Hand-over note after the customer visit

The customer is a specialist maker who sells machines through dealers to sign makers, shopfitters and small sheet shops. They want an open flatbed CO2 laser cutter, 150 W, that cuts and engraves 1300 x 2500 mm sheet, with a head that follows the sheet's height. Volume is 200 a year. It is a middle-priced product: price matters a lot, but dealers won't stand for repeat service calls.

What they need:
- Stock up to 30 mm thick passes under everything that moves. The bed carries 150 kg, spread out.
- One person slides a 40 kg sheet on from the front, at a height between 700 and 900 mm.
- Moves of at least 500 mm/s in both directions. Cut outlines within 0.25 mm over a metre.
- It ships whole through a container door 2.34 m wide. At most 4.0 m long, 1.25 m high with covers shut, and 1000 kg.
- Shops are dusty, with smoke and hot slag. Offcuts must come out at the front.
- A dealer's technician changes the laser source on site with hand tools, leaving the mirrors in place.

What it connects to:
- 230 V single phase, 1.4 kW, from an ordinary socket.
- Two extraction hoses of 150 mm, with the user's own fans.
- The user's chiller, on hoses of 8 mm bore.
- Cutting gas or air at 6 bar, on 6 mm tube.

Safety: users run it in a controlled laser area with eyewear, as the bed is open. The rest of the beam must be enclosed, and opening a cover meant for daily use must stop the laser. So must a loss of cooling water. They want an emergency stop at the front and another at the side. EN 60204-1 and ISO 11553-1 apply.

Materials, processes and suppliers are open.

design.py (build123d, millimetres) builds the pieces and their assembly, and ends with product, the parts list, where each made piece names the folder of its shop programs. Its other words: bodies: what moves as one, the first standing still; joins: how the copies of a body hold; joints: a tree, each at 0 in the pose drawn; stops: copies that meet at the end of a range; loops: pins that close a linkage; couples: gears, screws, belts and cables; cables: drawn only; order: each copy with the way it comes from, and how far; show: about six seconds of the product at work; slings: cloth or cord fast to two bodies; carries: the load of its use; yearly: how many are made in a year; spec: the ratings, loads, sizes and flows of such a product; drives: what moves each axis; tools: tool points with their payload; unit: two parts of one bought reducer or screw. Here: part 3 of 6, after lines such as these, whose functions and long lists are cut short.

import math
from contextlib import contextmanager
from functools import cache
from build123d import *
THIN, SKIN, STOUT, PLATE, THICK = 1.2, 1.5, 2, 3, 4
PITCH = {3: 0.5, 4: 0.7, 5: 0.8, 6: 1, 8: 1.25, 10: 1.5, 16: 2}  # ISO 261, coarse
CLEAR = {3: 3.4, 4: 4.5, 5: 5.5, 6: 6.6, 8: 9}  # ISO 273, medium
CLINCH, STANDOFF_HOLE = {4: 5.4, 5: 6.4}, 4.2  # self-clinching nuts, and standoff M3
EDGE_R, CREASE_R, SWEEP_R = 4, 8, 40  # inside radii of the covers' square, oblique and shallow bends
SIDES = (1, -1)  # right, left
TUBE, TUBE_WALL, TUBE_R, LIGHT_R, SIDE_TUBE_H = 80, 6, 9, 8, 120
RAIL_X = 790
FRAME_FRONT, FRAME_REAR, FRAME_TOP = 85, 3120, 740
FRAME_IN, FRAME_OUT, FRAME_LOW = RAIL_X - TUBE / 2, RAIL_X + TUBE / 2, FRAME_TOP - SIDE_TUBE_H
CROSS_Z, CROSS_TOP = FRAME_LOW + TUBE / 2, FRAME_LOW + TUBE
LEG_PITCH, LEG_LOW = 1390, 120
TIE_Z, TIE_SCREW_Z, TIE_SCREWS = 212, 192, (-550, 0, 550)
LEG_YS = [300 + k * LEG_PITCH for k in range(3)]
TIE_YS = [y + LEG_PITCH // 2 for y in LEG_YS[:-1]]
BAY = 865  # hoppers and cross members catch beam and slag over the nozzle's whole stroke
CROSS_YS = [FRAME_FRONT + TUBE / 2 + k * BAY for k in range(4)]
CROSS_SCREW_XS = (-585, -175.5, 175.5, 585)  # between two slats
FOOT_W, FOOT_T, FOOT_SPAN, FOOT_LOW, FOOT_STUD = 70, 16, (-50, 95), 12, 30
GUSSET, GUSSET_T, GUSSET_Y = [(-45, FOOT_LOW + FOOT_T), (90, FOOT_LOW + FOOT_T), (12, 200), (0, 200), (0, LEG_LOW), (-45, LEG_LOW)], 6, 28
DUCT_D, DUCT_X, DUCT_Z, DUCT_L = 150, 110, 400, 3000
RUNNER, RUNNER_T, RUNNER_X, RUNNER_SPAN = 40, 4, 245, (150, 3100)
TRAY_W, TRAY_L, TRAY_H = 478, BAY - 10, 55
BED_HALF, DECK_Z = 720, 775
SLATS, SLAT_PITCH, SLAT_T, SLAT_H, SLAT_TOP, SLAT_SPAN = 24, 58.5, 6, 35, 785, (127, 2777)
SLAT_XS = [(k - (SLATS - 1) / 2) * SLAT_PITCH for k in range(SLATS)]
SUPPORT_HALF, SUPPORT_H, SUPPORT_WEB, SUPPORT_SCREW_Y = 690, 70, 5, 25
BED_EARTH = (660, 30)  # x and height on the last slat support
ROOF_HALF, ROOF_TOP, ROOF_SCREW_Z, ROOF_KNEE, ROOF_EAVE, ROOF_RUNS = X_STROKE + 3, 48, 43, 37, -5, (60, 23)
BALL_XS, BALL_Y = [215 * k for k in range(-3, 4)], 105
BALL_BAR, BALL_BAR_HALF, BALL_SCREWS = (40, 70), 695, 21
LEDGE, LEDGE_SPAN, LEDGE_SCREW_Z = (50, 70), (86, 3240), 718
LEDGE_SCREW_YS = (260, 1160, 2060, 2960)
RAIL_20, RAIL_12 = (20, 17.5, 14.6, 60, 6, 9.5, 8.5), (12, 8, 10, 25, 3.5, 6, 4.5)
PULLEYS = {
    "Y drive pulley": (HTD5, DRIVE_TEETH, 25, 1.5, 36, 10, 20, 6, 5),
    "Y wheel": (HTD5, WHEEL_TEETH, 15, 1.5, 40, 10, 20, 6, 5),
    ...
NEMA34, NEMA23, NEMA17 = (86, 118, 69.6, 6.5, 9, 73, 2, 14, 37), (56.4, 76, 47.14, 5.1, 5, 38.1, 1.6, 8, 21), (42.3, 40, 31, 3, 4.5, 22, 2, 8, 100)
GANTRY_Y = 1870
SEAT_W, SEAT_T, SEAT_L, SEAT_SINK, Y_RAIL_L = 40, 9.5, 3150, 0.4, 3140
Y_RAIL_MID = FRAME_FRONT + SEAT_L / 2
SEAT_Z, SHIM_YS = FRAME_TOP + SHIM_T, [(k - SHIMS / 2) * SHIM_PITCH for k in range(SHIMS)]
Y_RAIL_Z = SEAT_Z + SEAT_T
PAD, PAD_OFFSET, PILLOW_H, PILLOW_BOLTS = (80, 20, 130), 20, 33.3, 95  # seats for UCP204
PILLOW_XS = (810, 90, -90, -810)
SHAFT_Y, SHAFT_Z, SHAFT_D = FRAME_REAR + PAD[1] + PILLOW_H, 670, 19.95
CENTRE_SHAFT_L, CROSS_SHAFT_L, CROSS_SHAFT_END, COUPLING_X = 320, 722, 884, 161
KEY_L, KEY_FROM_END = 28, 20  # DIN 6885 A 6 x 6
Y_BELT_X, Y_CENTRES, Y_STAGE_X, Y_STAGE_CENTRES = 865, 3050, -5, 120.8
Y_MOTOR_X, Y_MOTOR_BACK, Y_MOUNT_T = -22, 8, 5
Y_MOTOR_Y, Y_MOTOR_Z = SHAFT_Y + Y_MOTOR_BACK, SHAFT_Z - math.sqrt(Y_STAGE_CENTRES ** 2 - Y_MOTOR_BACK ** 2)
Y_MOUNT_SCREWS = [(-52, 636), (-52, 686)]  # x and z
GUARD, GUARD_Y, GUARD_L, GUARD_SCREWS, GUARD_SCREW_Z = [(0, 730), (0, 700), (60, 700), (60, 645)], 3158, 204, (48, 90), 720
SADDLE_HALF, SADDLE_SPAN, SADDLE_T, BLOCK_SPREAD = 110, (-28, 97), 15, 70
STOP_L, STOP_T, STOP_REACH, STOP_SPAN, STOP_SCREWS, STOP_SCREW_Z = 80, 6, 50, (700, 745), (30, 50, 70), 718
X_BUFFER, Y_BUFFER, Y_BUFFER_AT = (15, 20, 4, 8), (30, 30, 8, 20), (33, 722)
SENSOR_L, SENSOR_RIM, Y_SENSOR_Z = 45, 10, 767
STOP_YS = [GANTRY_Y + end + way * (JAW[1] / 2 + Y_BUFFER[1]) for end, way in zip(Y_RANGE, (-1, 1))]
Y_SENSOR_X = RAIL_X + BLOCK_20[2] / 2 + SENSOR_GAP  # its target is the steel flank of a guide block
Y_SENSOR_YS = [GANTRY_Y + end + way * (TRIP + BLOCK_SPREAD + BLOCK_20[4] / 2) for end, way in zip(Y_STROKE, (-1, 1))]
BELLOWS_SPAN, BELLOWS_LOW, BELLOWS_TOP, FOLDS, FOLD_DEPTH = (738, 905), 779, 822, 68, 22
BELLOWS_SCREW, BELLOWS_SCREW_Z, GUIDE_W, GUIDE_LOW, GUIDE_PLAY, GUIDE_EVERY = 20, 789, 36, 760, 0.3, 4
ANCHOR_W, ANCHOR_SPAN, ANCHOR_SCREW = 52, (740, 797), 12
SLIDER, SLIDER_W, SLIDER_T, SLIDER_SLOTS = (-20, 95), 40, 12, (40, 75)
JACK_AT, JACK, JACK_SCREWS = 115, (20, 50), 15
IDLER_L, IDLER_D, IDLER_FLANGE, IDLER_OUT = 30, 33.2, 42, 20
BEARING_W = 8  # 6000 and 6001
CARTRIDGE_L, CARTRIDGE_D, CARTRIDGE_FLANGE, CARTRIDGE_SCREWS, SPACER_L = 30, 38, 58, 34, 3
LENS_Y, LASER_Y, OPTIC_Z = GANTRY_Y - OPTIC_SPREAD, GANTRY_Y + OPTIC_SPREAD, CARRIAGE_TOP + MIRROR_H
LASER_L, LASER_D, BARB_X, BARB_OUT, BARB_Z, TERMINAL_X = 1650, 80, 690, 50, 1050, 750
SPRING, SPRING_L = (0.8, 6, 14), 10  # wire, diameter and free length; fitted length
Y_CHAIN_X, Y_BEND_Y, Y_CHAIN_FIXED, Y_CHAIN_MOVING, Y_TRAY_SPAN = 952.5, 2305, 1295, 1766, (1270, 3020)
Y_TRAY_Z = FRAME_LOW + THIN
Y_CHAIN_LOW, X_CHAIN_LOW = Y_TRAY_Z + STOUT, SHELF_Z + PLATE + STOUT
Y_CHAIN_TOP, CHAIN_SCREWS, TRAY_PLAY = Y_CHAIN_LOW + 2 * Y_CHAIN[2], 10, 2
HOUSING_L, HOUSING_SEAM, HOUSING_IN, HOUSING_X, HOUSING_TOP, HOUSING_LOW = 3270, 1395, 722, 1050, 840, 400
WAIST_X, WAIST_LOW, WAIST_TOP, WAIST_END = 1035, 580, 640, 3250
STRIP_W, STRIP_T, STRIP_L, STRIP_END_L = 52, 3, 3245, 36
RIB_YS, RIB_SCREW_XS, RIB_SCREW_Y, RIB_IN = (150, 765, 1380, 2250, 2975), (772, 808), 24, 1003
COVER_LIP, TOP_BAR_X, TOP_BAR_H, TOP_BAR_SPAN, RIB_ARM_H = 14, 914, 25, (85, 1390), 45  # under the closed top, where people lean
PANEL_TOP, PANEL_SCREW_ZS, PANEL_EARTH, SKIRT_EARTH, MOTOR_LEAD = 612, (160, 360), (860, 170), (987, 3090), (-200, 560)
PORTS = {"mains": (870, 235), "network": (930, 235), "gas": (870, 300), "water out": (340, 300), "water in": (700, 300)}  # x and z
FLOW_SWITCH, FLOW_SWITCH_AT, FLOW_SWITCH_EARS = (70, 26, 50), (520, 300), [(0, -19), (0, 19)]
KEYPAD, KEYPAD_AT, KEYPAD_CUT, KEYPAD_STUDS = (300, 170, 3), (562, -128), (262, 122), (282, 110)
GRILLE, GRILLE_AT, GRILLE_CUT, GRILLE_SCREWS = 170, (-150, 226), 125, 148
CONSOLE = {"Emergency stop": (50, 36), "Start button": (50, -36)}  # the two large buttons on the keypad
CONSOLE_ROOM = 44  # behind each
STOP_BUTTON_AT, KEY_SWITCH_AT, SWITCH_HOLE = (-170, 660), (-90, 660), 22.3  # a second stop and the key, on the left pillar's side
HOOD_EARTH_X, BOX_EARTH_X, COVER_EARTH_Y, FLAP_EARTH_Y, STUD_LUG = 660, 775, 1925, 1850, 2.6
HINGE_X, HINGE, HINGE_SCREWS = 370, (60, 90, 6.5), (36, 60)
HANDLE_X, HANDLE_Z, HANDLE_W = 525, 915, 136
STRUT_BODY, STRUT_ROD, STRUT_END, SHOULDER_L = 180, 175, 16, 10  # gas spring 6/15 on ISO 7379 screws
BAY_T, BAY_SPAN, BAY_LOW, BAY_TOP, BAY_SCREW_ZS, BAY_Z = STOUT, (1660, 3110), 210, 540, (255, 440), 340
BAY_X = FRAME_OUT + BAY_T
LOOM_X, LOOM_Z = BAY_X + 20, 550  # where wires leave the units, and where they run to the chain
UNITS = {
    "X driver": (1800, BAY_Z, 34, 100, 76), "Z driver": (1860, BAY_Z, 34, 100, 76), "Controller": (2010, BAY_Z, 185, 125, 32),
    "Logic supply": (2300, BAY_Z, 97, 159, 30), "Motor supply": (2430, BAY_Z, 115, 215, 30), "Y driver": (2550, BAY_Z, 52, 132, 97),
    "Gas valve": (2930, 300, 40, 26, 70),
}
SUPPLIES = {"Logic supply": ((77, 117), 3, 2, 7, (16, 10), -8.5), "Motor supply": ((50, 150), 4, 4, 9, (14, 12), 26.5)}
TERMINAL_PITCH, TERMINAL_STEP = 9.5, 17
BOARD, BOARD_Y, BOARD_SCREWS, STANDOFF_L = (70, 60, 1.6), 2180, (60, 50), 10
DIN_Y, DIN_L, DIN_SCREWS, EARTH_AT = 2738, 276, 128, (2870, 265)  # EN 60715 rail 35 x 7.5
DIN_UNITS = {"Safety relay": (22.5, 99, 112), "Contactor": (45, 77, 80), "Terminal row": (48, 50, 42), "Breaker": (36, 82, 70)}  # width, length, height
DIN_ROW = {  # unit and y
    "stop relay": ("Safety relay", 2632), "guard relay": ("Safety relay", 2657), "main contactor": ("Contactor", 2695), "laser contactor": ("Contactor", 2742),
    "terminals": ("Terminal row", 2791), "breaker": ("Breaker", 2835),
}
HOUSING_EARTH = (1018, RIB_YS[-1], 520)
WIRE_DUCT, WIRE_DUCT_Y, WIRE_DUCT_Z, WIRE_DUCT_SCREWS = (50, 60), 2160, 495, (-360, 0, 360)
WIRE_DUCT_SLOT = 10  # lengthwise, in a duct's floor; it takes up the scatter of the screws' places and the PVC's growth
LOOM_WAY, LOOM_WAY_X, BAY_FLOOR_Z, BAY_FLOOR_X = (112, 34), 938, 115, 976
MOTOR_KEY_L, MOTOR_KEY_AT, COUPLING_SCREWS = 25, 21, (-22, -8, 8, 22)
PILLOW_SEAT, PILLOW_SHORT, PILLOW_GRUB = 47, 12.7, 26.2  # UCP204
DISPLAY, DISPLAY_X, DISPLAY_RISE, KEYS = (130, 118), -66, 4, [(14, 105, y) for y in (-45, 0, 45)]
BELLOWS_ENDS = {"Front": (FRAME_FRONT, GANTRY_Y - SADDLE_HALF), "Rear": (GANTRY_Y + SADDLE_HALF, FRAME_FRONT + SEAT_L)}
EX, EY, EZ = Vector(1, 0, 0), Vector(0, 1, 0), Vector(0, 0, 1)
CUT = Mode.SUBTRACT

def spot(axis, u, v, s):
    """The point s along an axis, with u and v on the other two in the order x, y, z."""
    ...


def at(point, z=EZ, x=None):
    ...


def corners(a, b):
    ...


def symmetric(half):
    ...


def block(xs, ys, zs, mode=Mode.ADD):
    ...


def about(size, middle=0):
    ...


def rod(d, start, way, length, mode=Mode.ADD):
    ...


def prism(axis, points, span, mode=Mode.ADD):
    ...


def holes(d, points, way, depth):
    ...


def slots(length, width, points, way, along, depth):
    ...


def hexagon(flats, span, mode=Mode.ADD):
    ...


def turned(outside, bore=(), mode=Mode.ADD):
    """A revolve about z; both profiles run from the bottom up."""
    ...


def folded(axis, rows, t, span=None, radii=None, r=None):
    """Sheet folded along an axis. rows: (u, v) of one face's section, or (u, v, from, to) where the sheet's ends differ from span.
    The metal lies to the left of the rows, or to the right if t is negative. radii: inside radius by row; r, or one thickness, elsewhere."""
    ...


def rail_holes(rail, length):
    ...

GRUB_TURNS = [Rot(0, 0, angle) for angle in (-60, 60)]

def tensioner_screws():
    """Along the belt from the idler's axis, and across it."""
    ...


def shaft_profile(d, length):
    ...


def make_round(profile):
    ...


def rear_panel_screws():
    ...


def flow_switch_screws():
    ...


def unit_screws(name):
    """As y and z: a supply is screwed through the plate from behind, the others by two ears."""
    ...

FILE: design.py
def bay_nuts():
    ears = [p for name in UNITS if name not in SUPPLIES for p in unit_screws(name)]
    return [*ears, *[(DIN_Y + s * DIN_SCREWS, BAY_Z) for s in SIDES], *[(WIRE_DUCT_Y + y, WIRE_DUCT_Z) for y in WIRE_DUCT_SCREWS], EARTH_AT]


def make_bay_plate():
    with BuildPart() as plate:
        add(folded("y", [(16, BAY_TOP), (0, BAY_TOP), (0, BAY_LOW), (16, BAY_LOW)], BAY_T, BAY_SPAN))
        holes(CLEAR[5], [(0, y, z) for y in LEG_YS[1:] for z in BAY_SCREW_ZS], EX, BAY_T)
        holes(CLINCH[4], [(0, *p) for p in bay_nuts()], EX, BAY_T)
        for name, (_, screw, *_) in SUPPLIES.items():
            holes(CLEAR[screw], [(0, *p) for p in unit_screws(name)], EX, BAY_T)
        holes(STANDOFF_HOLE, [(0, BOARD_Y + u, BAY_Z + v) for u, v in corners(*BOARD_SCREWS)], EX, BAY_T)
    return plate.part


def make_bay_floor():
    """Closes the bay from below; it is cut back round the feet."""
    wide, past_feet = about(LEG_PITCH + 70), 62
    with BuildPart() as floor:
        add(folded("y", [(0, TIE_SCREW_Z + 12), (0, BAY_FLOOR_Z), (past_feet, BAY_FLOOR_Z), (past_feet, BAY_FLOOR_Z, *wide), (BAY_FLOOR_X - FRAME_OUT, BAY_FLOOR_Z, *wide)], STOUT, about(LEG_PITCH - TUBE), r=EDGE_R))
        holes(CLEAR[4], [(0, y, TIE_SCREW_Z) for y in TIE_SCREWS], EX, STOUT)
    return floor.part


def make_interlock_board():
    with BuildPart() as board:
        block(about(BOARD[0]), about(BOARD[1]), (0, BOARD[2]))
        holes(3.2, [(*p, 0) for p in corners(*BOARD_SCREWS)], EZ, BOARD[2])
    return board.part


def make_mirror_spring():
    return make_ring(SPRING[1] - 2 * SPRING[0], SPRING[1], SPRING_L)


# ---------------------------------------------------------------- standard parts

def shank(d, length):
    tip = min(0.12 * d, 0.6)
    return [(d / 2 - tip, -length), (d / 2, tip - length)]


def make_cap_screw(d, length):  # ISO 4762
    head, key = {3: (5.5, 2.5), 4: (7, 3), 5: (8.5, 4), 6: (10, 5), 8: (13, 6), 10: (16, 8)}[d]
    with BuildPart() as screw:
        turned([*shank(d, length), (d / 2, 0), (head / 2, 0), (head / 2, 0.9 * d), (0.45 * head, d)])
        hexagon(key, (0.45 * d, d), CUT)
    return screw.part


def make_button_screw(d, length):  # ISO 7380
    with BuildPart() as screw:
        turned([*shank(d, length), (d / 2, 0), (0.95 * d, 0), (0.95 * d, 0.08 * d), (0.86 * d, 0.22 * d), (0.39 * d, 0.55 * d)])
        hexagon({3: 2, 4: 2.5, 5: 3}[d], (0.2 * d, d), CUT)
    return screw.part


def make_sunk_screw(d, length):  # ISO 10642
    with BuildPart() as screw:
        turned([*shank(d, length), (d / 2, -0.62 * d), (1.12 * d, 0)])
        hexagon({3: 2, 4: 2.5, 5: 3}[d], (-0.44 * d, 0), CUT)
    return screw.part


def make_set_screw(d, length):  # ISO 4026
    with BuildPart() as screw:
        turned([*shank(d, length), (d / 2, 0)])
        hexagon(d / 2, (-0.5 * d, 0), CUT)
    return screw.part


def make_hex_screw(d, length):  # ISO 4017
    with BuildPart() as screw:
        turned([*shank(d, length), (d / 2, 0)])
        hexagon(1.6 * d, (0, 0.7 * d))
    return screw.part


def make_shoulder_screw():  # ISO 7379
    with BuildPart() as screw:
        turned([*shank(5, 9.5), (2.5, -2.4), (1.93, -2.4), (1.93, 0), (2.98, 0), *[(r, SHOULDER_L + z) for r, z in ((2.98, 0), (5, 0), (5, 4.1), (4.6, 4.5))]])
        hexagon(3, (SHOULDER_L + 2.1, SHOULDER_L + 4.5), CUT)
    return screw.part


def make_nut(d, flats, height):
    with BuildPart() as nut:
        hexagon(flats, (0, height))
        holes(d, [(0, 0, 0)], EZ, height)
    return nut.part


def make_ring(bore, d, height):
    return make_round(([(d / 2, 0), (d / 2, height)], [(bore / 2, 0), (bore / 2, height)] if bore else []))


def make_clinch_nut(d):
    body = {4: 7.9, 5: 8.7}[d] / 2
    return make_round(([(CLINCH[d] / 2, -0.9), (CLINCH[d] / 2, 0), (body, 0), (body, 2)], [(d / 2, -0.9), (d / 2, 2)]))


def make_lens_seal():  # O-ring 25 x 1.5, squeezed to 1.2
    with BuildPart() as seal:
        Torus(13.25, 0.75)
    return seal.part


def make_cable_gland():
    with BuildPart() as gland:
        turned([(8, -8), (8, 0), (7.6, 0), (7.6, 5.5), (10.6, 5.5), (10.6, 19), (7.6, 25)])
        hexagon(19, (0, 3.5))
        Hole(4.5)
    return gland.part


def make_loom_grommet():
    with BuildPart() as grommet:
        for grow, (low, high), mode in ((5, (-2, 0), Mode.ADD), (0, (0, THICK), Mode.ADD), (5, (THICK, THICK + 2), Mode.ADD), (-5, (-2, THICK + 2), CUT)):
            with BuildSketch(Plane.XY.offset(low)):
                SlotOverall(*[size + grow for size in LOOM_WAY])
            extrude(amount=high - low, mode=mode)
    return grommet.part


def strut_eye():
    """The eye of a gas spring: its pin along x, its neck up z."""
    rod(12, (-3, 0, 0), EX, 6)
    block(about(6), about(9.6), (0, STRUT_END - 3))
    rod(10.8, (0, 0, STRUT_END - 3), EZ, 3)
    holes(6.1, [(-3, 0, 0)], EX, 6)


def make_strut_tube():
    with BuildPart() as tube:
        strut_eye()
        turned([(r, STRUT_END + z) for r, z in shaft_profile(15, STRUT_BODY)])
        holes(6.2, [(0, 0, STRUT_END + 6)], EZ, STRUT_BODY)
    return tube.part


def make_strut_rod():
    with BuildPart() as bar:
        strut_eye()
        rod(6, (0, 0, STRUT_END), EZ, STRUT_ROD)
    return bar.part


def make_key(width, length):  # DIN 6885 A
    with BuildPart() as key:
        with BuildSketch():
            SlotOverall(length, width)
        extrude(amount=width)
    return key.part


def make_levelling_pad():
    with BuildPart() as pad:
        turned([(25, 0), (25, 4), (14, 6), (8, 6), (8, 59), (7, 60)])
        hexagon(24, (6, 12))
    return pad.part


def rail_section(rail, play=0):
    w, h, waist = rail[0] / 2 + play, rail[1], rail[2] / 2 + play
    return symmetric([(w, -play), (w, 0.45 * h), (waist, 0.58 * h), (waist, 0.68 * h), (w, 0.8 * h), (w, 0.95 * h + play), (w - 0.05 * h, h + play)])


def make_rail(rail, length):
    with BuildPart() as bar:
        prism("x", rail_section(rail), about(length))
        with Locations(*[(x, 0, rail[1]) for x in rail_holes(rail, length)]):
            CounterBoreHole(rail[4] / 2, rail[5] / 2, rail[6], rail[1])
    return bar.part


def make_rail_block(rail, size):
    top, low, width, length, steel, along, across, thread, deep = size
    with BuildPart() as runner:
        block(about(steel), about(width), (low, top))
        block(about(length), about(width - 1), (low, top - 1))  # end caps with wipers
        prism("x", rail_section(rail, 0.04), about(length), CUT)
        holes(thread, [(*p, top) for p in corners(along, across)], -EZ, deep)
    return runner.part


def make_stator(motor):
    side, length, pitch, hole, flange, pilot, rise, shaft, _ = motor
    with BuildPart() as stator:
        block(about(side), about(side), (-length, 0))
        chamfer(stator.edges().filter_by(Axis.Z), 4)
        rod(pilot, (0, 0, 0), EZ, rise)
        if hole not in PITCH:  # room for the screw heads behind a flange with plain holes
            for u, v in corners(pitch + 22 - 2 * hole, pitch + 22 - 2 * hole):
                block(about(22, u), about(22, v), (-length, -flange), CUT)
        holes(hole, [(*p, 0) for p in corners(pitch, pitch)], -EZ, flange)
        holes(shaft + 0.1, [(0, 0, rise)], -EZ, length + rise - 3)
        holes(side / 2 + 0.4, [(0, 0, -9.9)], -EZ, length - 19.8)
    return stator.part


def make_rotor(motor):
    side, length, *_, shaft, reach = motor
    r = shaft / 2
    with BuildPart() as rotor:
        turned([(r, 4 - length), (r, 10 - length), (side / 4, 10 - length), (side / 4, -10), (r, -10), (r, reach - 0.6), (r - 0.6, reach)])
        if motor == NEMA34:
            slots(MOTOR_KEY_L, 5, [(4, 0, MOTOR_KEY_AT)], EX, EZ, 4)
        if motor == NEMA23:
            block((r - 0.5, r), about(shaft), (3, reach), CUT)
    return rotor.part


def make_z_nut():
    with BuildPart() as nut:
        turned([(5.1, -10), (5.1, 0), (11, 0), (11, 3.5), (5.1, 3.5), (5.1, 5)], [(4.05, -10), (4.05, 5)])
        with PolarLocations(8, 4):
            Cylinder(1.75, 8, mode=CUT)
    return nut.part


def pulley_screw(name):
    """Where a pulley's set screw meets the shaft, and the way outward."""
    _, _, width, flange, _, hub, bore, key, _ = PULLEYS[name]
    way = EY if key else EX
    return way * (bore / 2 - (0 if key else 0.5)) + EZ * (width / 2 + 1 + flange + hub / 2), way


def make_pulley(name):
    (pitch, _, land, tooth), teeth, width, flange, hub_d, hub, bore, key, screw = PULLEYS[name]
    r, face = teeth * pitch / (2 * math.pi) - land, width / 2 + 1
    groove = [Vector(r - depth - 0.15 if depth else math.sqrt(r * r - u * u), u) for u, depth in sorted(symmetric([(u + 0.15, depth) for u, depth in tooth]))]
    grooves = [[p.rotate(Axis.Z, 360 * k / teeth) for p in groove] for k in range(teeth)]
    rim = [Edge.make_line(a, b) for points in grooves for a, b in zip(points, points[1:])]
    rim += [Edge.make_three_point_arc(a[-1], (a[-1] + b[0]).normalized() * r, b[0]) for a, b in zip(grooves, grooves[1:] + grooves[:1])]
    seat, way = pulley_screw(name)
    with BuildPart() as pulley:
        extrude(Pos(0, 0, -face) * Face(Wire(rim)), amount=2 * face, dir=EZ)
        for s in SIDES:
            rod(2 * r + 5, (0, 0, s * face), EZ * s, flange)
        rod(hub_d, (0, 0, face + flange), EZ, hub)
        Hole(bore / 2)
        if key:
            block((0, bore / 2 + key / 2 - 0.2), about(key), about(100), CUT)
        holes(screw, [(0, 0, seat.Z)], way, hub_d)
    return pulley.part


def make_belt(form, width, large, small, centres, clamped=False):
    """Round a pulley at the origin and one on +x."""
    pitch, back, land, tooth = form
    r1, r2 = [n * pitch / (2 * math.pi) for n in (large, small)]
    lean = math.asin((r1 - r2) / centres)
    first, run, second = r1 * (math.pi / 2 + lean), centres * math.cos(lean), r2 * (math.pi / 2 - lean)

    def on_belt(s, h):
        if s <= first:
            return Vector(-(r1 + h) * math.cos(s / r1), (r1 + h) * math.sin(s / r1))
        if s < first + run:
            return on_belt(first, h) + Vector(math.cos(lean), -math.sin(lean)) * (s - first)
        left = (first + run + second - s) / r2
        return Vector(centres + (r2 + h) * math.cos(left), (r2 + h) * math.sin(left))

    half = first + run + second
    count = round(half / pitch)
    middles = [s for s in (k * half / count for k in range(count + 1)) if not (clamped and first + 1 < s < first + run - 1)]
    inside = [on_belt(s + u, -land - depth) for s in middles for u, depth in sorted(symmetric(tooth)) if 0 < s + u < half]
    a, b = on_belt(first, back), on_belt(first + run, back)
    with BuildPart() as belt:
        with BuildLine(mode=Mode.PRIVATE) as outside:
            Line(a, b)
            ThreePointArc(b, on_belt(half, back), (b.X, -b.Y))
            Line((b.X, -b.Y), (a.X, -a.Y))
            ThreePointArc((a.X, -a.Y), on_belt(0, back), a)
        extrude(Face(outside.wire(), [Wire.make_polygon(inside + [Vector(p.X, -p.Y) for p in inside[::-1]])]), amount=width / 2, dir=EZ, both=True)
    return belt.part


def make_pillow_block():  # UCP204: the foot on z = 0, the shaft along y
    with BuildPart() as housing:
        block(about(127), about(38), (0, 14))
        fillet(housing.edges().filter_by(Axis.Z), 11.4)
        prism("y", symmetric([(35.5, 7), (31.5, PILLOW_H)]), about(26))
        rod(63.4, (0, -13, PILLOW_H), EY, 26)
        rod(4.4, (0, 0, PILLOW_H), (5, 0, 6), 38.7)  # grease nipple
        with Locations((0, 0, PILLOW_H)):
            Sphere(PILLOW_SEAT / 2 + 0.02, mode=CUT)
        block(about(17.6), (0, 13), about(PILLOW_SEAT + 0.4, PILLOW_H), CUT)  # the insert goes in here, turned on edge
        holes(44, [(0, -13, PILLOW_H)], EY, 26)
        block(about(54), about(24), (0, 4.2), CUT)
        slots(18, 13, [(s * PILLOW_BOLTS / 2, 0, 0) for s in SIDES], EZ, EX, 14)
    return housing.part


def make_pillow_insert():
    with BuildPart() as ring:
        Sphere(PILLOW_SEAT / 2)
        Cylinder(PILLOW_SEAT, 17, mode=Mode.INTERSECT)
        Hole(28.3 / 2)
        for s in SIDES:
            holes(39.5, [(0, 0, s * 7.3)], EZ * s, 2)
    return ring.part


def make_pillow_ring():
    with BuildPart() as ring:
        turned([(14.1, 0), (14.1, 31)], [(10, 0), (10, 31)])
        for turn in GRUB_TURNS:
            holes(6, [(0, 0, PILLOW_GRUB)], axis_of(turn, EX), 15)
    return ring.part


def make_coupling():
    with BuildPart() as coupling:
        turned([(21, -30), (22, -29), (22, 29), (21, 30)], [(SHAFT_D / 2, -30), (SHAFT_D / 2, 30)])
        block(about(2), (0, 22), about(60), CUT)
        for d, start, depth in ((5, -17, 16), (5.5, 0, 8), (9.5, 8, 14)):
            holes(d, [(start, 15, z) for z in COUPLING_SCREWS], EX, depth)
    return coupling.part


def make_buffer(size):
    d, length, stud, reach = size
    return make_round(([(stud / 2, -reach), (stud / 2, 0), (d / 2, 0), (d / 2, length - 1), (d / 2 - 1, length)], []))


def make_weld_stud():  # ISO 13918 PT, M4 x 10
    return make_round(([(2.75, 0), (2.75, 1), (2, 1), (2, 9.5), (1.5, 10)], []))


def make_bellows(stretch):
    """Along +y, over a rail at x = 0, with a thin end frame at each end, and guide frames that ride on the rail."""
    left, right = [x - RAIL_X for x in BELLOWS_SPAN]
    length = BELLOWS_ENDS[stretch][1] - BELLOWS_ENDS[stretch][0]
    pitch, fork = (length - 2 * SKIN) / FOLDS, RAIL_20[0] / 2 + GUIDE_PLAY
    guide = [(fork, Y_RAIL_Z + RAIL_20[1] + GUIDE_PLAY), (fork, GUIDE_LOW), (GUIDE_W / 2, GUIDE_LOW), (GUIDE_W / 2, BELLOWS_TOP - 1.2)]

    def arch(y, inset):
        hoop = lambda d: [(left + d, y, BELLOWS_LOW), (left + d, y, BELLOWS_TOP - d), (right - d, y, BELLOWS_TOP - d), (right - d, y, BELLOWS_LOW)]
        return Wire.make_polygon(hoop(inset) + hoop(inset + 1)[::-1])

    with BuildPart() as bellows:
        for y in (0, length - SKIN):
            block((left, right), (y, y + SKIN), (BELLOWS_LOW, BELLOWS_TOP))
        holes(CLEAR[4], [(s * BELLOWS_SCREW, 0, BELLOWS_SCREW_Z) for s in SIDES], EY, length)
        add(Solid.make_loft([arch(SKIN + k * pitch / 2, FOLD_DEPTH * (k % 2)) for k in range(2 * FOLDS + 1)], ruled=True))
        for k in range(GUIDE_EVERY, FOLDS, GUIDE_EVERY):
            prism("y", symmetric(guide), about(1, SKIN + k * pitch))
    return bellows.part


def make_chain_bend(chain):
    """The links in the chain's bend: a half turn on the +x side of z, and those that lie in the tray, toward -x."""
    width, height, r, links, plate, bar, _ = chain
    step, lying = 180 / links, r + 30
    with BuildPart() as bend:
        with BuildSketch(Plane.XY.offset(-width / 2), Plane.XY.offset(width / 2 - plate)):
            Circle(r)
            Circle(r - height, mode=CUT)
            Rectangle(r, 2 * r, align=(Align.MAX, Align.CENTER), mode=CUT)
            with Locations((-lying / 2, height / 2 - r)):
                Rectangle(lying, height)
            with PolarLocations(r, links - 1, step - 90, 180 - step):
                Rectangle(height / 2, height / 12, mode=CUT)
        extrude(amount=plate)
        pins = [Vector(0, height / 2 - r).rotate(Axis.Z, k * step) for k in range(links)] + [(-0.23 * k * lying, height / 2 - r) for k in range(1, 5)]
        with BuildSketch(*[Plane.XY.offset(s * width / 2) for s in SIDES]), Locations(*pins):
            Circle(height / 6)
        extrude(amount=TRAY_PLAY - 0.5, both=True)
        for radius in (r - bar / 2 - 1.2, r - height + bar / 2 - 0.5):
            with PolarLocations(radius, links, step / 2 - 90, 180):
                Box(bar - 1, 0.75 * radius * math.radians(step), width - plate)
    return bend.part


def make_chain_end(chain):
    width, height, _, _, plate, bar, length = chain
    with BuildPart() as end:
        block(about(length), about(width), (0, height))
        block(about(length), about(width - 2 * plate), (bar, height - bar), CUT)
        holes(4, [(s * CHAIN_SCREWS, 0, 0) for s in SIDES], EZ, bar)
    return end.part


def make_ball_transfer():
    with BuildPart() as unit:
        with BuildSketch():
            Ellipse(27, 16)
        extrude(amount=SKIN)
        turned([(15, 0), (15, 9), (9, 14)])
        with Locations((0, 0, 11)):
            Sphere(8)
        holes(CLEAR[4], [(s * BALL_SCREWS, 0, 0) for s in SIDES], EZ, SKIN)
    return unit.part


def make_laser_tube():
    with BuildPart() as tube:
        rod(LASER_D, (35 - LASER_L / 2, 0, 0), EX, LASER_L - 70)
        holes(LASER_D - 5, [(38 - LASER_L / 2, 0, 0)], EX, LASER_L - 76)  # gas reservoir
        rod(36, (-LASER_L / 2, 0, 0), EX, LASER_L)  # water jacket, with a mirror cell at each end
        for s in SIDES:
            stub = Vector(0, -s * BARB_OUT, BARB_Z - OPTIC_Z)
            rod(12, (s * BARB_X, 0, 0), stub, stub.length + 6)
            rod(9, stub + EX * s * BARB_X, EX, 30)
            rod(14, (s * TERMINAL_X, 0, 0), -EZ, 58)  # capped electrodes
        holes(12, [(3 - LASER_L / 2, 0, 0)], EX, LASER_L - 6)  # discharge bore
    return tube.part


def make_ceramic_ring():
    return make_round(([(14, 14), (14, 24), (10, 24), (10, 31)], [(7, 14), (7, 22), (5, 22), (5, 31)]))


def make_gas_fitting():
    with BuildPart() as fitting:
        turned([(2.5, -4), (2.5, 0), (5, 0), (5, 18)], [(1.25, -4), (1.25, 8), (3.05, 8), (3.05, 18)])
        hexagon(10.2, (0, 5))
        holes(2.5, [(0, 0, 0)], EZ, 5)
    return fitting.part


def make_case(width, length, height, ears=(), vents=0):
    """An electrical unit on z = 0, with a row of screw terminals at each end."""
    ends = max(int(width // 10) - 1, 1)
    with BuildPart() as case:
        block(about(width), about(length), (0, height))
        for x, y in ears:
            block(about(12, x), about(12, y), (0, 3))
            holes(CLEAR[4], [(x, y, 0)], EZ, 3)
        if length > 45:
            for s in SIDES:
                block(about(width - 4), about(24, s * length / 2), (height - 5, height), CUT)
            with Locations((0, 0, height - 5)), GridLocations(9.5, length - 12, ends, 2):
                Cylinder(2.5, 4, mode=CUT)
        if vents:
            with Locations((0, 0, height)), GridLocations(1, 9, 1, vents):
                Box(width - 14, 4, 6, mode=CUT)
    return case.part

def make_unit(name):
    y, z, *size = UNITS[name]
    return make_case(*size, [(u - y, v - z) for u, v in unit_screws(name)], max((size[1] - 40) // 9, 0))


def supply_terminal(name, k):
    return 3 + (k + 0.5) * TERMINAL_PITCH - UNITS[name][2] / 2


def supply_holes(name):
    return [(v, u, 0) for u, v in corners(*SUPPLIES[name][0])]


def make_supply(name):
    """Along x, with its terminals under a cover at +x."""
    (width, length, height), (_, screw, deep, ends, vents, middle) = UNITS[name][2:], SUPPLIES[name]
    edge, row = length / 2 - TERMINAL_STEP, (supply_terminal(name, -0.5) - 0.75, supply_terminal(name, ends - 0.5) + 0.75)
    with BuildPart() as supply:
        block((-length / 2, edge), about(width), (0, height))
        block(about(length), about(width), (0, 1.5))
        block((edge, length / 2 - 2), row, (0, height - 5))
        block((edge, length / 2), row, (height - 1.7, height - 0.5))
        for k in range(ends):
            block((edge, length / 2), about(TERMINAL_PITCH - 1.5, supply_terminal(name, k)), (height - 11, height - 5), CUT)
        with Locations((middle, 0, height)), GridLocations(8, 8, *vents):
            Cylinder(2.5, 2, mode=CUT)
        holes(screw, supply_holes(name), EZ, deep + 1)
    return supply.part


def din_section(play=0):
    return symmetric([(13.5 + play, -play), (13.5 + play, 6.5 - play), (17.5 + play, 6.5 - play), (17.5 + play, 7.5)])


def make_din_rail():
    with BuildPart() as rail:
        prism("x", din_section(), about(DIN_L))
        block(about(DIN_L), about(25), (1, 8), CUT)
        holes(CLEAR[4], [(s * DIN_SCREWS, 0, 0) for s in SIDES], EZ, 1)
    return rail.part


def make_din_unit(name):
    width, length, height = DIN_UNITS[name]
    case = make_case(width, length, height)
    with BuildPart() as unit:
        add(case)
        block(about(width), about(length), (0, 4.5), CUT)
        block(about(width), about(34), (0, 7.5), CUT)
        prism("x", din_section(0.05), about(width), CUT)
    return unit.part


def make_wire_duct(screws=WIRE_DUCT_SCREWS):
    (width, height), start, end = WIRE_DUCT, screws[0] - 40, screws[-1] + 40
    with BuildPart() as duct:
        block((start, end), about(width), (0, height))
        block((start, end), about(width - 4), (2, height), CUT)
        with Locations(*[(x, 0, height) for x in range(start + 20, end, 20)]):
            Box(10, width, 2 * height - 20, mode=CUT)
        slots(WIRE_DUCT_SLOT, CLEAR[4], [(x, 0, 0) for x in screws], EZ, EX, 2)
    return duct.part


def make_mains_inlet():
    with BuildPart() as inlet:
        prism("z", symmetric([(15, -18, 2), (25, -3, 3), (25, 3, 3), (15, 18, 2)]), (0, 3))
        block(about(27), about(31.5), (-24, 0))
        block(about(24.6), about(16.6, 5), (-13.5, 3), CUT)
        block(about(7), (-8, -6), (1.5, 3), CUT)  # notch of the fuse drawer
        for x, y in ((-7, 3), (7, 3), (0, 7)):  # pins and their tabs
            block(about(2, x), about(4, y), (-14, 1.5))
            block(about(0.8, x), about(6.3, y), (-32, -24))
        with Locations(*[(s * 20, 0, 3) for s in SIDES]):
            CounterSinkHole(CLEAR[3] / 2, 3.36, counter_sink_angle=90)
    return inlet.part


def make_bulkhead_union(tail, bore):
    with BuildPart() as union:
        turned([(tail / 2, -30), (tail / 2, -12), (8, -12), (8, 0), (tail / 2, 0), (tail / 2, 24)])
        hexagon(20, (0, 5))
        Hole(bore / 2)
    return union.part


def make_panel_switch(kind):
    """The operator, for a hole of 22.3; its contact block screws on behind the panel."""
    head = {"mushroom": [(9, 11), (9, 20), (15, 20), (15, 34), (11, 39)], "button": [(12, 11), (12, 15), (10.5, 16.5)], "key": []}[kind]
    with BuildPart() as switch:
        turned([(11, -14), (11, 0), (14.75, 0), (14.75, 11), *head])
        if kind == "key":
            block(about(2), about(20), (11, 34))
    return switch.part


def make_contact_block():
    with BuildPart() as contacts:
        rod(29, (0, 0, 0), -EZ, 14)
        block(about(30), about(38), (-45, -14))
        holes(22, [(0, 0, 0)], -EZ, 14)
    return contacts.part


def make_keypad():
    with BuildPart() as keypad:
        block(about(KEYPAD[0]), about(KEYPAD[1]), (0, KEYPAD[2]))
        fillet(keypad.edges().filter_by(Axis.Z), 6)
        block(about(KEYPAD_CUT[0] - 2), about(KEYPAD_CUT[1] - 2), (-30, 0))
        for p in corners(*KEYPAD_STUDS):
            rod(4, (*p, 0), -EZ, 10)
        block(about(DISPLAY[0], DISPLAY_X), about(DISPLAY[1]), (1, KEYPAD[2]), CUT)
        for d, x, y in KEYS:
            rod(d, (x, y, KEYPAD[2]), EZ, 2)
        for x, y in CONSOLE.values():
            block(about(CONSOLE_ROOM, x), about(CONSOLE_ROOM, y), (-30, 0), CUT)
            holes(SWITCH_HOLE, [(x, y, 0)], EZ, KEYPAD[2])
    return keypad.part


def make_display():
    with BuildPart() as display:
        block(about(DISPLAY[0]), about(DISPLAY[1]), (1, KEYPAD[2] + DISPLAY_RISE))
        chamfer(display.edges().group_by(Axis.Z)[-1], DISPLAY_RISE - 1)
    return display.part


def make_filter_fan():
    with BuildPart() as fan:
        block(about(GRILLE), about(GRILLE), (0, 9))
        fillet(fan.edges().filter_by(Axis.Z), 6)
        block(about(GRILLE_CUT - 3), about(GRILLE_CUT - 3), (-40, 0))
        holes(114, [(0, 0, 4)], -EZ, 44)
        rod(44, (0, 0, -40), EZ, 28)
        with Locations((0, 0, -26)), PolarLocations(39, 7):
            Box(40, 26, 1.5, rotation=(35, 0, 0))
        with Locations((0, 0, 9)), GridLocations(1, 13, 1, 12):  # louvres
            Box(GRILLE - 34, 5, 15, rotation=(35, 0, 0), mode=CUT)
            Box(GRILLE - 6, 5, 4, rotation=(35, 0, 0), mode=CUT)
        holes(4, [(*p, 0) for p in corners(GRILLE_SCREWS, GRILLE_SCREWS)], EZ, 5.5)
    return fan.part


def make_cam_lock():
    with BuildPart() as lock:
        turned([(9.5, -16), (9.5, 0), (11.5, 0), (11.5, 2), (9, 4)])
        block(about(8), about(8), (-18, -16))
        block(about(2), about(8), (0, 4), CUT)
        holes(5, [(0, 0, -18)], EZ, 10)
    return lock.part


def make_lock_cam():
    grip = -STOUT - SKIN
    with BuildPart() as cam:
        add(folded("y", [(-9, -16), (16, -16), (20, grip), (35, grip)], -STOUT, about(16)))
        block(about(8.1), about(8.1), (-19, -15), CUT)
    return cam.part


def make_hinge_leaf(fixed):
    """The pin lies along x at the origin; the fixed leaf lies toward +y, with the headed pin and a shoulder that stops the other upright."""
    length, width, t = HINGE
    way = 1 if fixed else -1
    with BuildPart() as leaf:
        block(about(length), (way * (t + 0.5), way * width / 2), (-t, 0))
        block((way * 0.1, way * length / 2), (0, way * (t + 1)), (-t, 0))
        rod(2 * t, (way * 0.1, 0, 0), EX * way, length / 2 - 0.1)
        if fixed:
            block((0.1, length / 2), (0, t), (0, t + 2))
        rod(6, (1, 0, 0), -EX, length / 2 + 1, Mode.ADD if fixed else CUT)
        rod(9, (-length / 2, 0, 0), EX, 3, Mode.ADD if fixed else CUT)
        with Locations(*[(s * HINGE_SCREWS[0] / 2, way * HINGE_SCREWS[1] / 2, 0) for s in SIDES]):
            CounterSinkHole(2.65, 5.6, counter_sink_angle=90)
    return leaf.part


def make_handle():
    half = HANDLE_W / 2
    with BuildPart() as handle:
        with BuildLine() as bow:
            FilletPolyline((-half, 0, 10), (-half, -36, 22), (half, -36, 22), (half, 0, 10), radius=12)
        with BuildSketch(Plane(bow.wire() @ 0, z_dir=bow.wire() % 0)):
            Circle(4.5)
        sweep()
        for s in SIDES:
            block(about(14, s * half), about(14), (0, 18))
        holes(5, [(s * half, 0, 0) for s in SIDES], EZ, 9)
    return handle.part


# ---------------------------------------------------------------- places, in the order of assembly

PLACES, BODIES, JOINS, STEPS = {}, {"frame": []}, [], [[]]
ON = ["frame"]
HERE, TURNED = Location(), {1: Location(), -1: Rot(0, 0, 180)}
HAND = {1: "Right", -1: "Left"}


def copy(piece, place, body=None):
    PLACES.setdefault(piece, []).append(place)
    name = f"{piece}-{len(PLACES[piece])}"
    BODIES.setdefault(body or ON[-1], []).append(name)
    return name


def step(names, way=EZ, travel=60, **how):
    STEPS[-1].append({"put": list(names), **(how or ({"from": list(Vector(way)), "travel": travel} if STEPS[-1] else {}))})
    return names


def put(piece, places, way=EZ, travel=60, body=None, **how):
    """One step: a copy at a place, or one at each of several."""
    if isinstance(places, Location):
        return step([copy(piece, places, body)], way, travel, **how)[0]
    return step([copy(piece, place, body) for place in places], way, travel, **how)


def axis_of(place, way=EZ):
    return (place * Pos(way)).position - place.position


def fasten(piece, points, way, frame=HERE, travel=None, then=()):
    """Screws, nuts or washers that bear at these points and come from that way. then: further moves to the open."""
    out, travel = axis_of(frame, way), travel or (int(piece.rpartition("x")[2]) + 4 if "screw" in piece else 12)
    return put(piece, [frame * at(p, way) for p in points], out, travel, **({"path": [list(move) for move in (out * travel, *then)]} if then else {}))


def join(kind, first, *others):
    JOINS.extend([first, other, kind] for other in others)


def clinch(sheet, points, way, d=5, frame=HERE):
    join("press", sheet, *fasten(f"Clinch nut M{d}", points, way, frame, 5))


def earth_stud(frame, t):
    """A screw through a sheet that is masked from paint there, with lug and nut inside."""
    for piece, z, way in (("Button screw M4x8", 0, EZ), ("Earth lug", -t, -EZ), ("Nut M4", -t - 1, -EZ)):
        fasten(piece, [(0, 0, z)], way, frame)


def weld_stud(sheet, point, way):
    """An earth point that leaves no mark outside: a stud that is masked from paint, with a washer round its flange, lug and nut."""
    frame = at(point, way)
    join("weld", put("Weld stud", frame, way, 12), sheet)
    for piece, z in (("Washer M6", 0), ("Earth lug", STUD_LUG - 1), ("Nut M4", STUD_LUG)):
        fasten(piece, [(0, 0, z)], EZ, frame)


@contextmanager
def bench(name, way=EZ, travel=100, **how):
    """What is built aside, and then goes in as one."""
    STEPS.append([])
    yield
    steps = STEPS.pop()
    STEPS[-1].append({"group": name, "steps": steps})
    step([f"@{name}"], way, travel, **how)


@contextmanager
def on(body):
    ON.append(body)
    yield
    ON.pop()


def fit_pulley(name, place, way, travel):
    pulley = put(name, place, way, travel)
    seat, outward = pulley_screw(name)
    fasten(f"Set screw M{PULLEYS[name][8]}x6", [seat + outward * 6], outward, place)
    return pulley


def fit_bearing(size, place, way, travel, inner, outer):
    """Gives back its inner and its outer ring. Only the ring that turns is a press fit; the other slips into place."""
    return step([copy(f"Bearing {size} {ring}", place, body) for ring, body in (("inner", inner), ("outer", outer))], way, travel)


def fit_tensioner(piece, body, frame):
    out, top = axis_of(frame), IDLER_OUT + IDLER_L
    with bench(f"{body} slider", out):
        slider, stud = put("Idler slider", frame), put("Idler stud", frame, out)
        join("glue", stud, slider)  # retaining compound
        with bench(body, out):
            idler = put(piece, frame * Pos(0, 0, IDLER_OUT), body=body)
            _, near = fit_bearing(6000, frame * Pos(0, 0, IDLER_OUT), -out, 12, ON[-1], body)
            put("Idler sleeve", frame * Pos(0, 0, IDLER_OUT + BEARING_W), out)
            _, far = fit_bearing(6000, frame * Pos(0, 0, top - BEARING_W), out, 12, ON[-1], body)
            join("press", idler, near, far)
        fasten("End washer", [(0, 0, top)], EZ, frame)
        fasten("Cap screw M6x16", [(0, 0, top + SPACER_L)], EZ, frame)
    put("Jack block", frame * Pos(JACK_AT, 0, 0), out, 20)
    fasten("Cap screw M6x20", [(*p, SLIDER_T) for p in tensioner_screws()], EZ, frame)
    fasten("Set screw M6x35", [(SLIDER[1] + 35, 0, SLIDER_T / 2)], EX, frame)
    return idler


def fit_limit(frame, depth, piece="Limit switch", nut="Thin nut M8x1"):
    """A threaded sensor whose face stands at the origin, with its lock nut behind a bracket."""
    put(piece, frame, axis_of(frame), 50)
    fasten(nut, [(0, 0, depth)], EZ, frame, 50)


def weld_frame():
    """MIG fillet welds, in a jig. The frame is stress-relieved and straightened before it is drilled for the rail seats."""
    legs = dict(zip([(s, y) for s in SIDES for y in LEG_YS], put("Leg", [Pos(s * RAIL_X, y, 0) for s in SIDES for y in LEG_YS])))
    ties = put("Cross tie", [Pos(0, y, TIE_Z) for y in LEG_YS], EZ, 500)
    for tie, y in zip(ties, LEG_YS):
        join("weld", tie, legs[1, y], legs[-1, y])
    tubes = {}
    for s in SIDES:
        for a, b in zip(LEG_YS, LEG_YS[1:]):
            join("weld", put("Side tie", Pos(s * RAIL_X, (a + b) / 2, TIE_Z), EX * s, 100), legs[s, a], legs[s, b])
        for y in LEG_YS:
            foot = Pos(s * FRAME_OUT, y, 0) * TURNED[s]
            gussets = put("Foot gusset", [foot * Pos(0, u * GUSSET_Y, 0) for u in SIDES], EX * s)
            for partner in (legs[s, y], put("Foot plate", foot * Pos(0, 0, FOOT_LOW), -EZ, 10)):
                join("weld", partner, *gussets)
        tubes[s] = put(f"{HAND[s]} side tube", Pos(s * RAIL_X, 0, FRAME_TOP - SIDE_TUBE_H / 2))
        join("weld", tubes[s], *[legs[s, y] for y in LEG_YS])
        join("weld", put("Tube cap", Pos(s * RAIL_X, FRAME_FRONT, FRAME_TOP - SIDE_TUBE_H / 2), -EY), tubes[s], put("Deck arm", Pos(s * RAIL_X, 0, 0), -EY))
        join("weld", put("Tray runner", Pos(s * RUNNER_X, sum(RUNNER_SPAN) / 2, TIE_Z + TUBE / 2) * TURNED[-s], EZ, 600), *ties)
    # All but the first are rolled a quarter turn: the holes that take the deck on the first then take the slat supports
    members = put("Cross member", [Pos(0, y, CROSS_Z) * (Rot(-90, 0, 0) if y > CROSS_YS[0] else HERE) for y in CROSS_YS], EZ, 150)
    rear = put("Rear member", Pos(0, FRAME_REAR - TUBE / 2, CROSS_Z), EZ, 150)
    for member in (*members, rear):
        join("weld", member, *tubes.values())
    bar = Pos(0, BALL_Y, CROSS_TOP + BALL_BAR[1] / 2)
    join("weld", put("Ball bar", bar), members[0], *put("Ball bar cap", [bar * Pos(s * BALL_BAR_HALF, 0, 0) * Rot(0, 0, s * 90) for s in SIDES], EZ, 100))
    for x in PILLOW_XS:
        way = 1 if x in PILLOW_XS[::2] else -1
        pad = put("Bearing pad", Pos(x - way * PAD_OFFSET, FRAME_REAR + PAD[1] / 2, SHAFT_Z) * TURNED[way], EY)
        join("weld", pad, tubes[way] if abs(x) > FRAME_IN else rear)
    walls = []
    for k, y in enumerate(CROSS_YS[:-1]):
        with bench(f"hopper {k + 1}", EZ, 500):
            front = put("Hopper wall" if k else "Hopper front", Pos(0, y + (TUBE + SKIN) / 2, 0))
            slopes = put("Hopper slope", [Pos(0, y + BAY / 2, 0) * TURNED[s] for s in SIDES], EY)
            back = put("Hopper wall", Pos(0, y + BAY - (TUBE + SKIN) / 2, 0), EY)
        for wall, member in ((front, members[k]), (back, members[k + 1])):
            join("weld", wall, *slopes, member)
        walls += [front, back]
    for duct in put("Exhaust duct", [Pos(s * DUCT_X, CROSS_YS[0] + TUBE / 2 + SKIN, DUCT_Z) for s in SIDES], EY, DUCT_L):
        join("weld", duct, *walls)
    feet = [(s * (FRAME_OUT + FOOT_STUD), y) for s in SIDES for y in LEG_YS]
    put("Levelling pad", [Pos(*p, 0) for p in feet], -EZ)
    fasten("Nut M16", [(*p, FOOT_LOW + FOOT_T) for p in feet], EZ, travel=45)


def fit_pillow_block(x, way, travel):
    """Its grub screws lie toward the middle of the machine."""
    place = at((x, SHAFT_Y, SHAFT_Z), EX * -math.copysign(1, x))
    ring = place * Pos(0, 0, -PILLOW_SHORT)
    step([copy("Pillow block", place * at((-PILLOW_H, 0, 0), EX, -EY), "frame"), copy("Pillow insert", place, "frame"), copy("Pillow ring", ring)], way, travel)
    for turn in GRUB_TURNS:
        fasten("Set screw M6x6", [(16, 0, PILLOW_GRUB)], EX, ring * turn, 5, [axis_of(ring) * 15, axis_of(ring * turn, EX) * 40])


def fit_y_axis():
    """Both seats are shimmed into one plane within 0.1. The right rail is set to a straightedge, the left to a gauge from it."""
    for s in SIDES:
        put("Seat shim", [Pos(s * RAIL_X, Y_RAIL_MID + y, FRAME_TOP) for y in SHIM_YS])
        put("Rail seat", Pos(s * RAIL_X, Y_RAIL_MID, SEAT_Z))
        fasten("Sunk screw M5x20", [(s * RAIL_X, Y_RAIL_MID + y, Y_RAIL_Z - SEAT_SINK) for y in SHIM_YS], EZ)
        rail = at((s * RAIL_X, Y_RAIL_MID, Y_RAIL_Z), EZ, EY)
        put("Y rail", rail)
        fasten("Cap screw M5x16", [(x, 0, RAIL_20[1] - RAIL_20[6]) for x in rail_holes(RAIL_20, Y_RAIL_L)], EZ, rail)
        for end in (-1, 1):
            put("Y block", at((s * RAIL_X, GANTRY_Y + end * BLOCK_SPREAD, Y_RAIL_Z), EZ, EY), EY, 1500, "gantry")
        fit_y_stops(s)
        fit_tensioner("Y idler", f"{HAND[s].lower()} Y idler", at((s * FRAME_OUT, SHAFT_Y - Y_CENTRES, SHAFT_Z), EX * s, EY))
    down = Vector(0, Y_MOTOR_BACK, Y_MOTOR_Z - SHAFT_Z).normalized()
    with bench("Y motor", EY, 150):
        put("Y motor mount", Pos(0, FRAME_REAR, 0))
        motor, rotor = [at((Y_MOTOR_X, Y_MOTOR_Y, Y_MOTOR_Z), EX, x) for x in (EY, down)]
        step([copy("Y stator", motor), copy("Y rotor", rotor, "Y rotor")], -EX)
        fasten("Cap screw M6x16", [(*p, -NEMA34[4]) for p in corners(NEMA34[2], NEMA34[2])], -EZ, motor, 130)
        with on("Y rotor"):
            put("Key 5x25", rotor * at((4, 0, MOTOR_KEY_AT), EX, EZ), down, 10)
            fit_pulley("Y pinion", rotor * Pos(0, 0, Y_STAGE_X - Y_MOTOR_X), EX, 40)
    fasten("Cap screw M6x12", [(x, FRAME_REAR + Y_MOUNT_T, z) for x, z in Y_MOUNT_SCREWS], EY)
    with bench("Y shaft line", EY, 150), on("Y shaft"):
        shaft = at((-CENTRE_SHAFT_L / 2, SHAFT_Y, SHAFT_Z), EX, down)
        put("Centre shaft", shaft)
        put("Key 6x28", shaft * at((6.5, 0, CENTRE_SHAFT_L / 2), EX, EZ), down, 10)
        fit_pulley("Y wheel", at((Y_STAGE_X, SHAFT_Y, SHAFT_Z), EX, down), EX, 200)
        for s in SIDES:
            fit_pillow_block(s * PILLOW_XS[1], EX * s, 110)
            coupling = at((s * COUPLING_X, SHAFT_Y, SHAFT_Z), EX)
            clamp = put("Coupling", coupling, EX * s)
            shaft = at((s * CROSS_SHAFT_END, SHAFT_Y, SHAFT_Z), EX * -s)
            join("clamp", clamp, "Centre shaft-1", put("Cross shaft", shaft, EX * s))
            fasten("Cap screw M5x20", [(8, 15, z) for z in COUPLING_SCREWS], EX, coupling)
            fit_pillow_block(s * PILLOW_XS[0], EX * s, 110)
            put("Key 6x28", shaft * at((6.5, 0, KEY_FROM_END), EX, EZ), EY, 10)
            fit_pulley("Y drive pulley", at((s * Y_BELT_X, SHAFT_Y, SHAFT_Z), EX * -s), EX * s, 60)
    for piece, rise in (("Washer M10", 14), ("Cap screw M10x30", 16)):
        fasten(piece, [(x, FRAME_REAR + PAD[1] + rise, SHAFT_Z + s * PILLOW_BOLTS / 2) for x in PILLOW_XS for s in SIDES], EY)
    put("Y motor belt", at((Y_STAGE_X, SHAFT_Y, SHAFT_Z), EX, down), in_place="wound")  # endless: it is hung on the centre shaft before the bearings go on
    put("Y belt", [at((s * Y_BELT_X, SHAFT_Y, SHAFT_Z), EX, -EY) for s in SIDES], in_place="threaded")
    for s in SIDES:
        put("Pulley guard", Pos(s * FRAME_OUT, GUARD_Y, 0) * TURNED[s], EX * s, 80)
        fasten("Button screw M5x8", [(s * (FRAME_OUT + SKIN), GUARD_Y - d, GUARD_SCREW_Z) for d in GUARD_SCREWS], EX * s)


def fit_electrical_bay():
    with bench("electrical plate", EX, 200):
        plate = put("Bay plate", Pos(FRAME_OUT, 0, 0))
        clinch(plate, [(FRAME_OUT, *p) for p in bay_nuts()], -EX, 4)
        posts = [(BOARD_Y + u, BAY_Z + v) for u, v in corners(*BOARD_SCREWS)]
        join("press", plate, *put("Standoff M3x10", [at((FRAME_OUT, *p), EX) for p in posts], -EX, 15))
        put("Interlock board", at((FRAME_OUT + STANDOFF_L, BOARD_Y, BAY_Z), EX), EX)
        fasten("Cap screw M3x8", [(FRAME_OUT + STANDOFF_L + BOARD[2], *p) for p in posts], EX)
        for name, (y, z, *_) in UNITS.items():
            put(name, at((BAY_X, y, z), EX, -EZ if name in SUPPLIES else EY), EX)
            if name in SUPPLIES:
                _, screw, deep, *_ = SUPPLIES[name]
                fasten(f"Button screw M{screw}x{BAY_T + deep}", [(FRAME_OUT, *p) for p in unit_screws(name)], -EX)
            else:
                fasten("Button screw M4x8", [(BAY_X + 3, *p) for p in unit_screws(name)], EX)
        rail = put("DIN rail", at((BAY_X, DIN_Y, BAY_Z), EX), EX)
        put("Earth lug", at((BAY_X, *EARTH_AT), EX), EX)
        fasten("Button screw M4x6", [(BAY_X + 1, *p) for p in (EARTH_AT, *[(DIN_Y + s * DIN_SCREWS, BAY_Z) for s in SIDES])], EX)
        for name, y in DIN_ROW.values():
            join("snap", put(name, at((BAY_X, y, BAY_Z), EX), EX, 100), rail)
        put("Wire duct", at((BAY_X, WIRE_DUCT_Y, WIRE_DUCT_Z), EX), EX)
        fasten("Button screw M4x8", [(BAY_X + 2, WIRE_DUCT_Y + y, WIRE_DUCT_Z) for y in WIRE_DUCT_SCREWS], EX)
    fasten("Button screw M5x10", [(BAY_X, y, z) for y in LEG_YS[1:] for z in BAY_SCREW_ZS], EX)
    put("Front duct", at((FRAME_OUT, TIE_YS[0], TIE_SCREW_Z), EX), EX, 100)
    put("Bay floor", Pos(FRAME_OUT, TIE_YS[1], 0), EX, 200)
    fasten("Button screw M4x8", [(FRAME_OUT + STOUT, middle + y, TIE_SCREW_Z) for middle in TIE_YS for y in TIE_SCREWS], EX)


def fit_rear_panel():
    with bench("rear panel", EY, 200):
        put("Rear panel", Pos(0, FRAME_REAR, 0))
        fasten("Cable gland", [spot("y", *MOTOR_LEAD, FRAME_REAR + SKIN)], EY)
        fasten("Thin nut M16x1.5", [spot("y", *MOTOR_LEAD, FRAME_REAR)], -EY)
        earth_stud(at(spot("y", *PANEL_EARTH, FRAME_REAR + SKIN), EY), SKIN)
        put("Flow switch", at(spot("y", *FLOW_SWITCH_AT, FRAME_REAR), -EY), -EY)
        for piece, y, way in (("Button screw M4x10", FRAME_REAR + SKIN, EY), ("Nut M4", FRAME_REAR - 3, -EY)):
            fasten(piece, [spot("y", *p, y) for p in flow_switch_screws()], way)
        for name, piece in (("mains", "Mains inlet"), ("network", "Network socket"), ("gas", "Gas union"), ("water in", "Water union"), ("water out", "Water union")):
            port = at((PORTS[name][0], FRAME_REAR + SKIN, PORTS[name][1]), EY, -EX)
            put(piece, port, EY)
            if name == "mains":
                fasten("Sunk screw M3x8", [(s * 20, 0, 3) for s in SIDES], EZ, port)
                fasten("Nut M3", [(s * 20, 0, -SKIN) for s in SIDES], -EZ, port)
            else:
                fasten("Thin nut M16x1.5", [(0, 0, -SKIN)], -EZ, port, 35)
    fasten("Button screw M5x8", [(x, FRAME_REAR + SKIN, z) for x, z in rear_panel_screws() if abs(x) == RAIL_X], EY)


def fit_housing(s):
    hand, out, under_cover = HAND[s], EX * s, [[0, 0, 5], [0, 150, 0], [0, 0, 250]]
    with bench(f"{hand.lower()} housing", out, 400):
        front, rear = put(f"{hand} front housing", HERE), put(f"{hand} rear housing", HERE, EY)
        ribs = put(f"{hand} rib", [Pos(0, y, 0) for y in RIB_YS], path=[[-s * 90, 0, 0], [0, 0, -30], [-s * 200, 0, 0]])
        for rib, y in zip(ribs, RIB_YS):
            join("weld", rib, front if y < HOUSING_SEAM else rear)
        top = HOUSING_TOP - SKIN
        arms = put("Rib arm", [Pos(0, y + THICK / 2, top) * TURNED[s] for y in RIB_YS if y < HOUSING_SEAM], -EZ, 100)
        for arm, rib in zip(arms, ribs):
            join("weld", arm, rib, front)
        join("weld", put("Top bar", Pos(s * (TOP_BAR_X - THICK / 2), 0, top), -EZ, 100), front, *arms)
        nose, tail = put(f"{hand} nose", HERE, -EY, 100), put(f"{hand} tail", HERE, EY)
        join("weld", front, rear, nose)
        join("weld", nose, put("Nose cheek", Pos(s * (HOUSING_IN + SKIN / 2), 0, 0), -out))
        join("weld", tail, rear, put(f"{hand} tail floor", HERE, -out, 300), put("Tail cheek", Pos(s * (HOUSING_IN + SKIN / 2), 0, 0), -out))
        if s > 0:
            pan = put("Drip pan", Pos(0, 0, FRAME_LOW), -out, 300)
            join("weld", pan, *ribs[2:], put("Y chain tray", Pos(Y_CHAIN_X, 0, Y_TRAY_Z), path=under_cover))
            weld_stud(ribs[-1], HOUSING_EARTH, -EY)
            for rib, y in zip(ribs[1:], RIB_YS[1:]):
                join("snap", put("Loom grommet", at((LOOM_WAY_X, y, LOOM_Z), EY), -EY, 20), rib)
        waist = (WAIST_LOW + WAIST_TOP) / 2 - 0.5
        join("glue", put("Waist strip", Pos(s * (WAIST_X + STRIP_T / 2), 0, waist), out), front, rear)  # on foam tape that takes up its growth; the tape is drawn without thickness
        join("glue", put("Waist end", Pos(s * (WAIST_X + STRIP_T), -STRIP_T / 2, waist) * Rot(0, 0, s * 90), -EY), nose)
        if s > 0:
            put("Y chain end", at((Y_CHAIN_X, Y_CHAIN_FIXED, Y_CHAIN_LOW), EZ, EY), path=under_cover)
            fasten("Button screw M4x6", [(Y_CHAIN_X, Y_CHAIN_FIXED + u * CHAIN_SCREWS, Y_TRAY_Z) for u in SIDES], -EZ)
    fasten("Cap screw M6x12", [(s * x, y + RIB_SCREW_Y, FRAME_LOW - THICK) for x in RIB_SCREW_XS for y in RIB_YS], -EZ, travel=320, then=[-out * 150, -EZ * 250])


def fit_y_stops(s):
    out = EX * s
    for y, sensor, end in zip(STOP_YS, Y_SENSOR_YS, SIDES):
        with bench(f"{HAND[s].lower()} Y stop at {y:g}", out):
            put("Y stop" if s == end else "Opposite Y stop", Pos(s * FRAME_OUT, y, 0) * TURNED[end])
            put("Y buffer", at((s * (FRAME_OUT + Y_BUFFER_AT[0]), y, Y_BUFFER_AT[1]), EY * end), EY * end, 25)
            if s > 0:
                fit_limit(at((Y_SENSOR_X, sensor, Y_SENSOR_Z), EX), FRAME_OUT + STOP_T - Y_SENSOR_X)
        fasten("Cap screw M6x12", [(s * (FRAME_OUT + STOP_T), y - end * d, STOP_SCREW_Z) for d in STOP_SCREWS], out)
        anchor = Pos(s * RAIL_X, Y_RAIL_MID - end * SEAT_L / 2, 0) * TURNED[end]
        put("Bellows anchor", anchor)
        fasten("Button screw M5x10", [(u * ANCHOR_SCREW, -THICK, SEAT_Z + SEAT_T / 2) for u in SIDES], -EY, anchor)


def fit_bed():
    with bench("tray train", -EY, CROSS_YS[-1]):
        for y in CROSS_YS[-2::-1]:
            place = Pos(0, y + BAY / 2, TIE_Z + TUBE / 2 + RUNNER_T)
            with bench(f"tray at {y:g}", path=[[0, 0, 13], [0, -60, 0]]):
                tray = put("Scrap tray", place)
                join("weld", tray, put("Tray hook", place * Pos(0, TRAY_L / 2, 0), EY))  # spot welds
            join("rests", tray, "Tray runner-1", "Tray runner-2")
    for s in SIDES:
        put(f"{HAND[s]} ledge", at((s * FRAME_IN, 0, DECK_Z), EX * -s, -EZ), EZ, 150)
        fasten("Button screw M5x10", [(s * (FRAME_IN - THICK), y, LEDGE_SCREW_Z) for y in LEDGE_SCREW_YS], EX * -s)
    # All but the first are turned round, so that the last one's web stands where the nozzle's travel ends
    places = [Pos(0, CROSS_YS[0], CROSS_TOP), *[Pos(0, y + SUPPORT_SCREW_Y, CROSS_TOP) * TURNED[-1] for y in CROSS_YS[1:]]]
    supports = put("Slat support", places, EZ, 150)
    fasten("Cap screw M6x12", [(place * Pos(x, SUPPORT_SCREW_Y, PLATE)).position for x in CROSS_SCREW_XS for place in places], EZ)
    earth_stud(at((BED_EARTH[0], CROSS_YS[-1] + SUPPORT_SCREW_Y - SUPPORT_WEB - PLATE, CROSS_TOP + BED_EARTH[1]), -EY), PLATE)
    for place in places[1:]:
        hopper_behind = place is not places[-1]
        put("Long roof", place * Pos(0, SUPPORT_WEB + PLATE, 0))
        if hopper_behind:
            put("Short roof", place * Pos(0, SUPPORT_WEB, 0) * TURNED[-1])
        fasten("Button screw M4x10", [(x, SUPPORT_WEB + PLATE + SKIN, ROOF_SCREW_Z) for x in CROSS_SCREW_XS], EY, place)
        fasten("Nut M4", [(x, SUPPORT_WEB - (SKIN if hopper_behind else 0), ROOF_SCREW_Z) for x in CROSS_SCREW_XS], -EY, place)
    for slat in put("Slat", [Pos(x, SLAT_SPAN[0], SLAT_TOP - SLAT_H) for x in SLAT_XS], EZ, 100):
        join("rests", slat, *supports)
    put("Ball transfer", [Pos(x, BALL_Y, CROSS_TOP + BALL_BAR[1]) for x in BALL_XS])
    fasten("Button screw M4x8", [(x + s * BALL_SCREWS, BALL_Y, CROSS_TOP + BALL_BAR[1] + SKIN) for x in BALL_XS for s in SIDES], EZ)
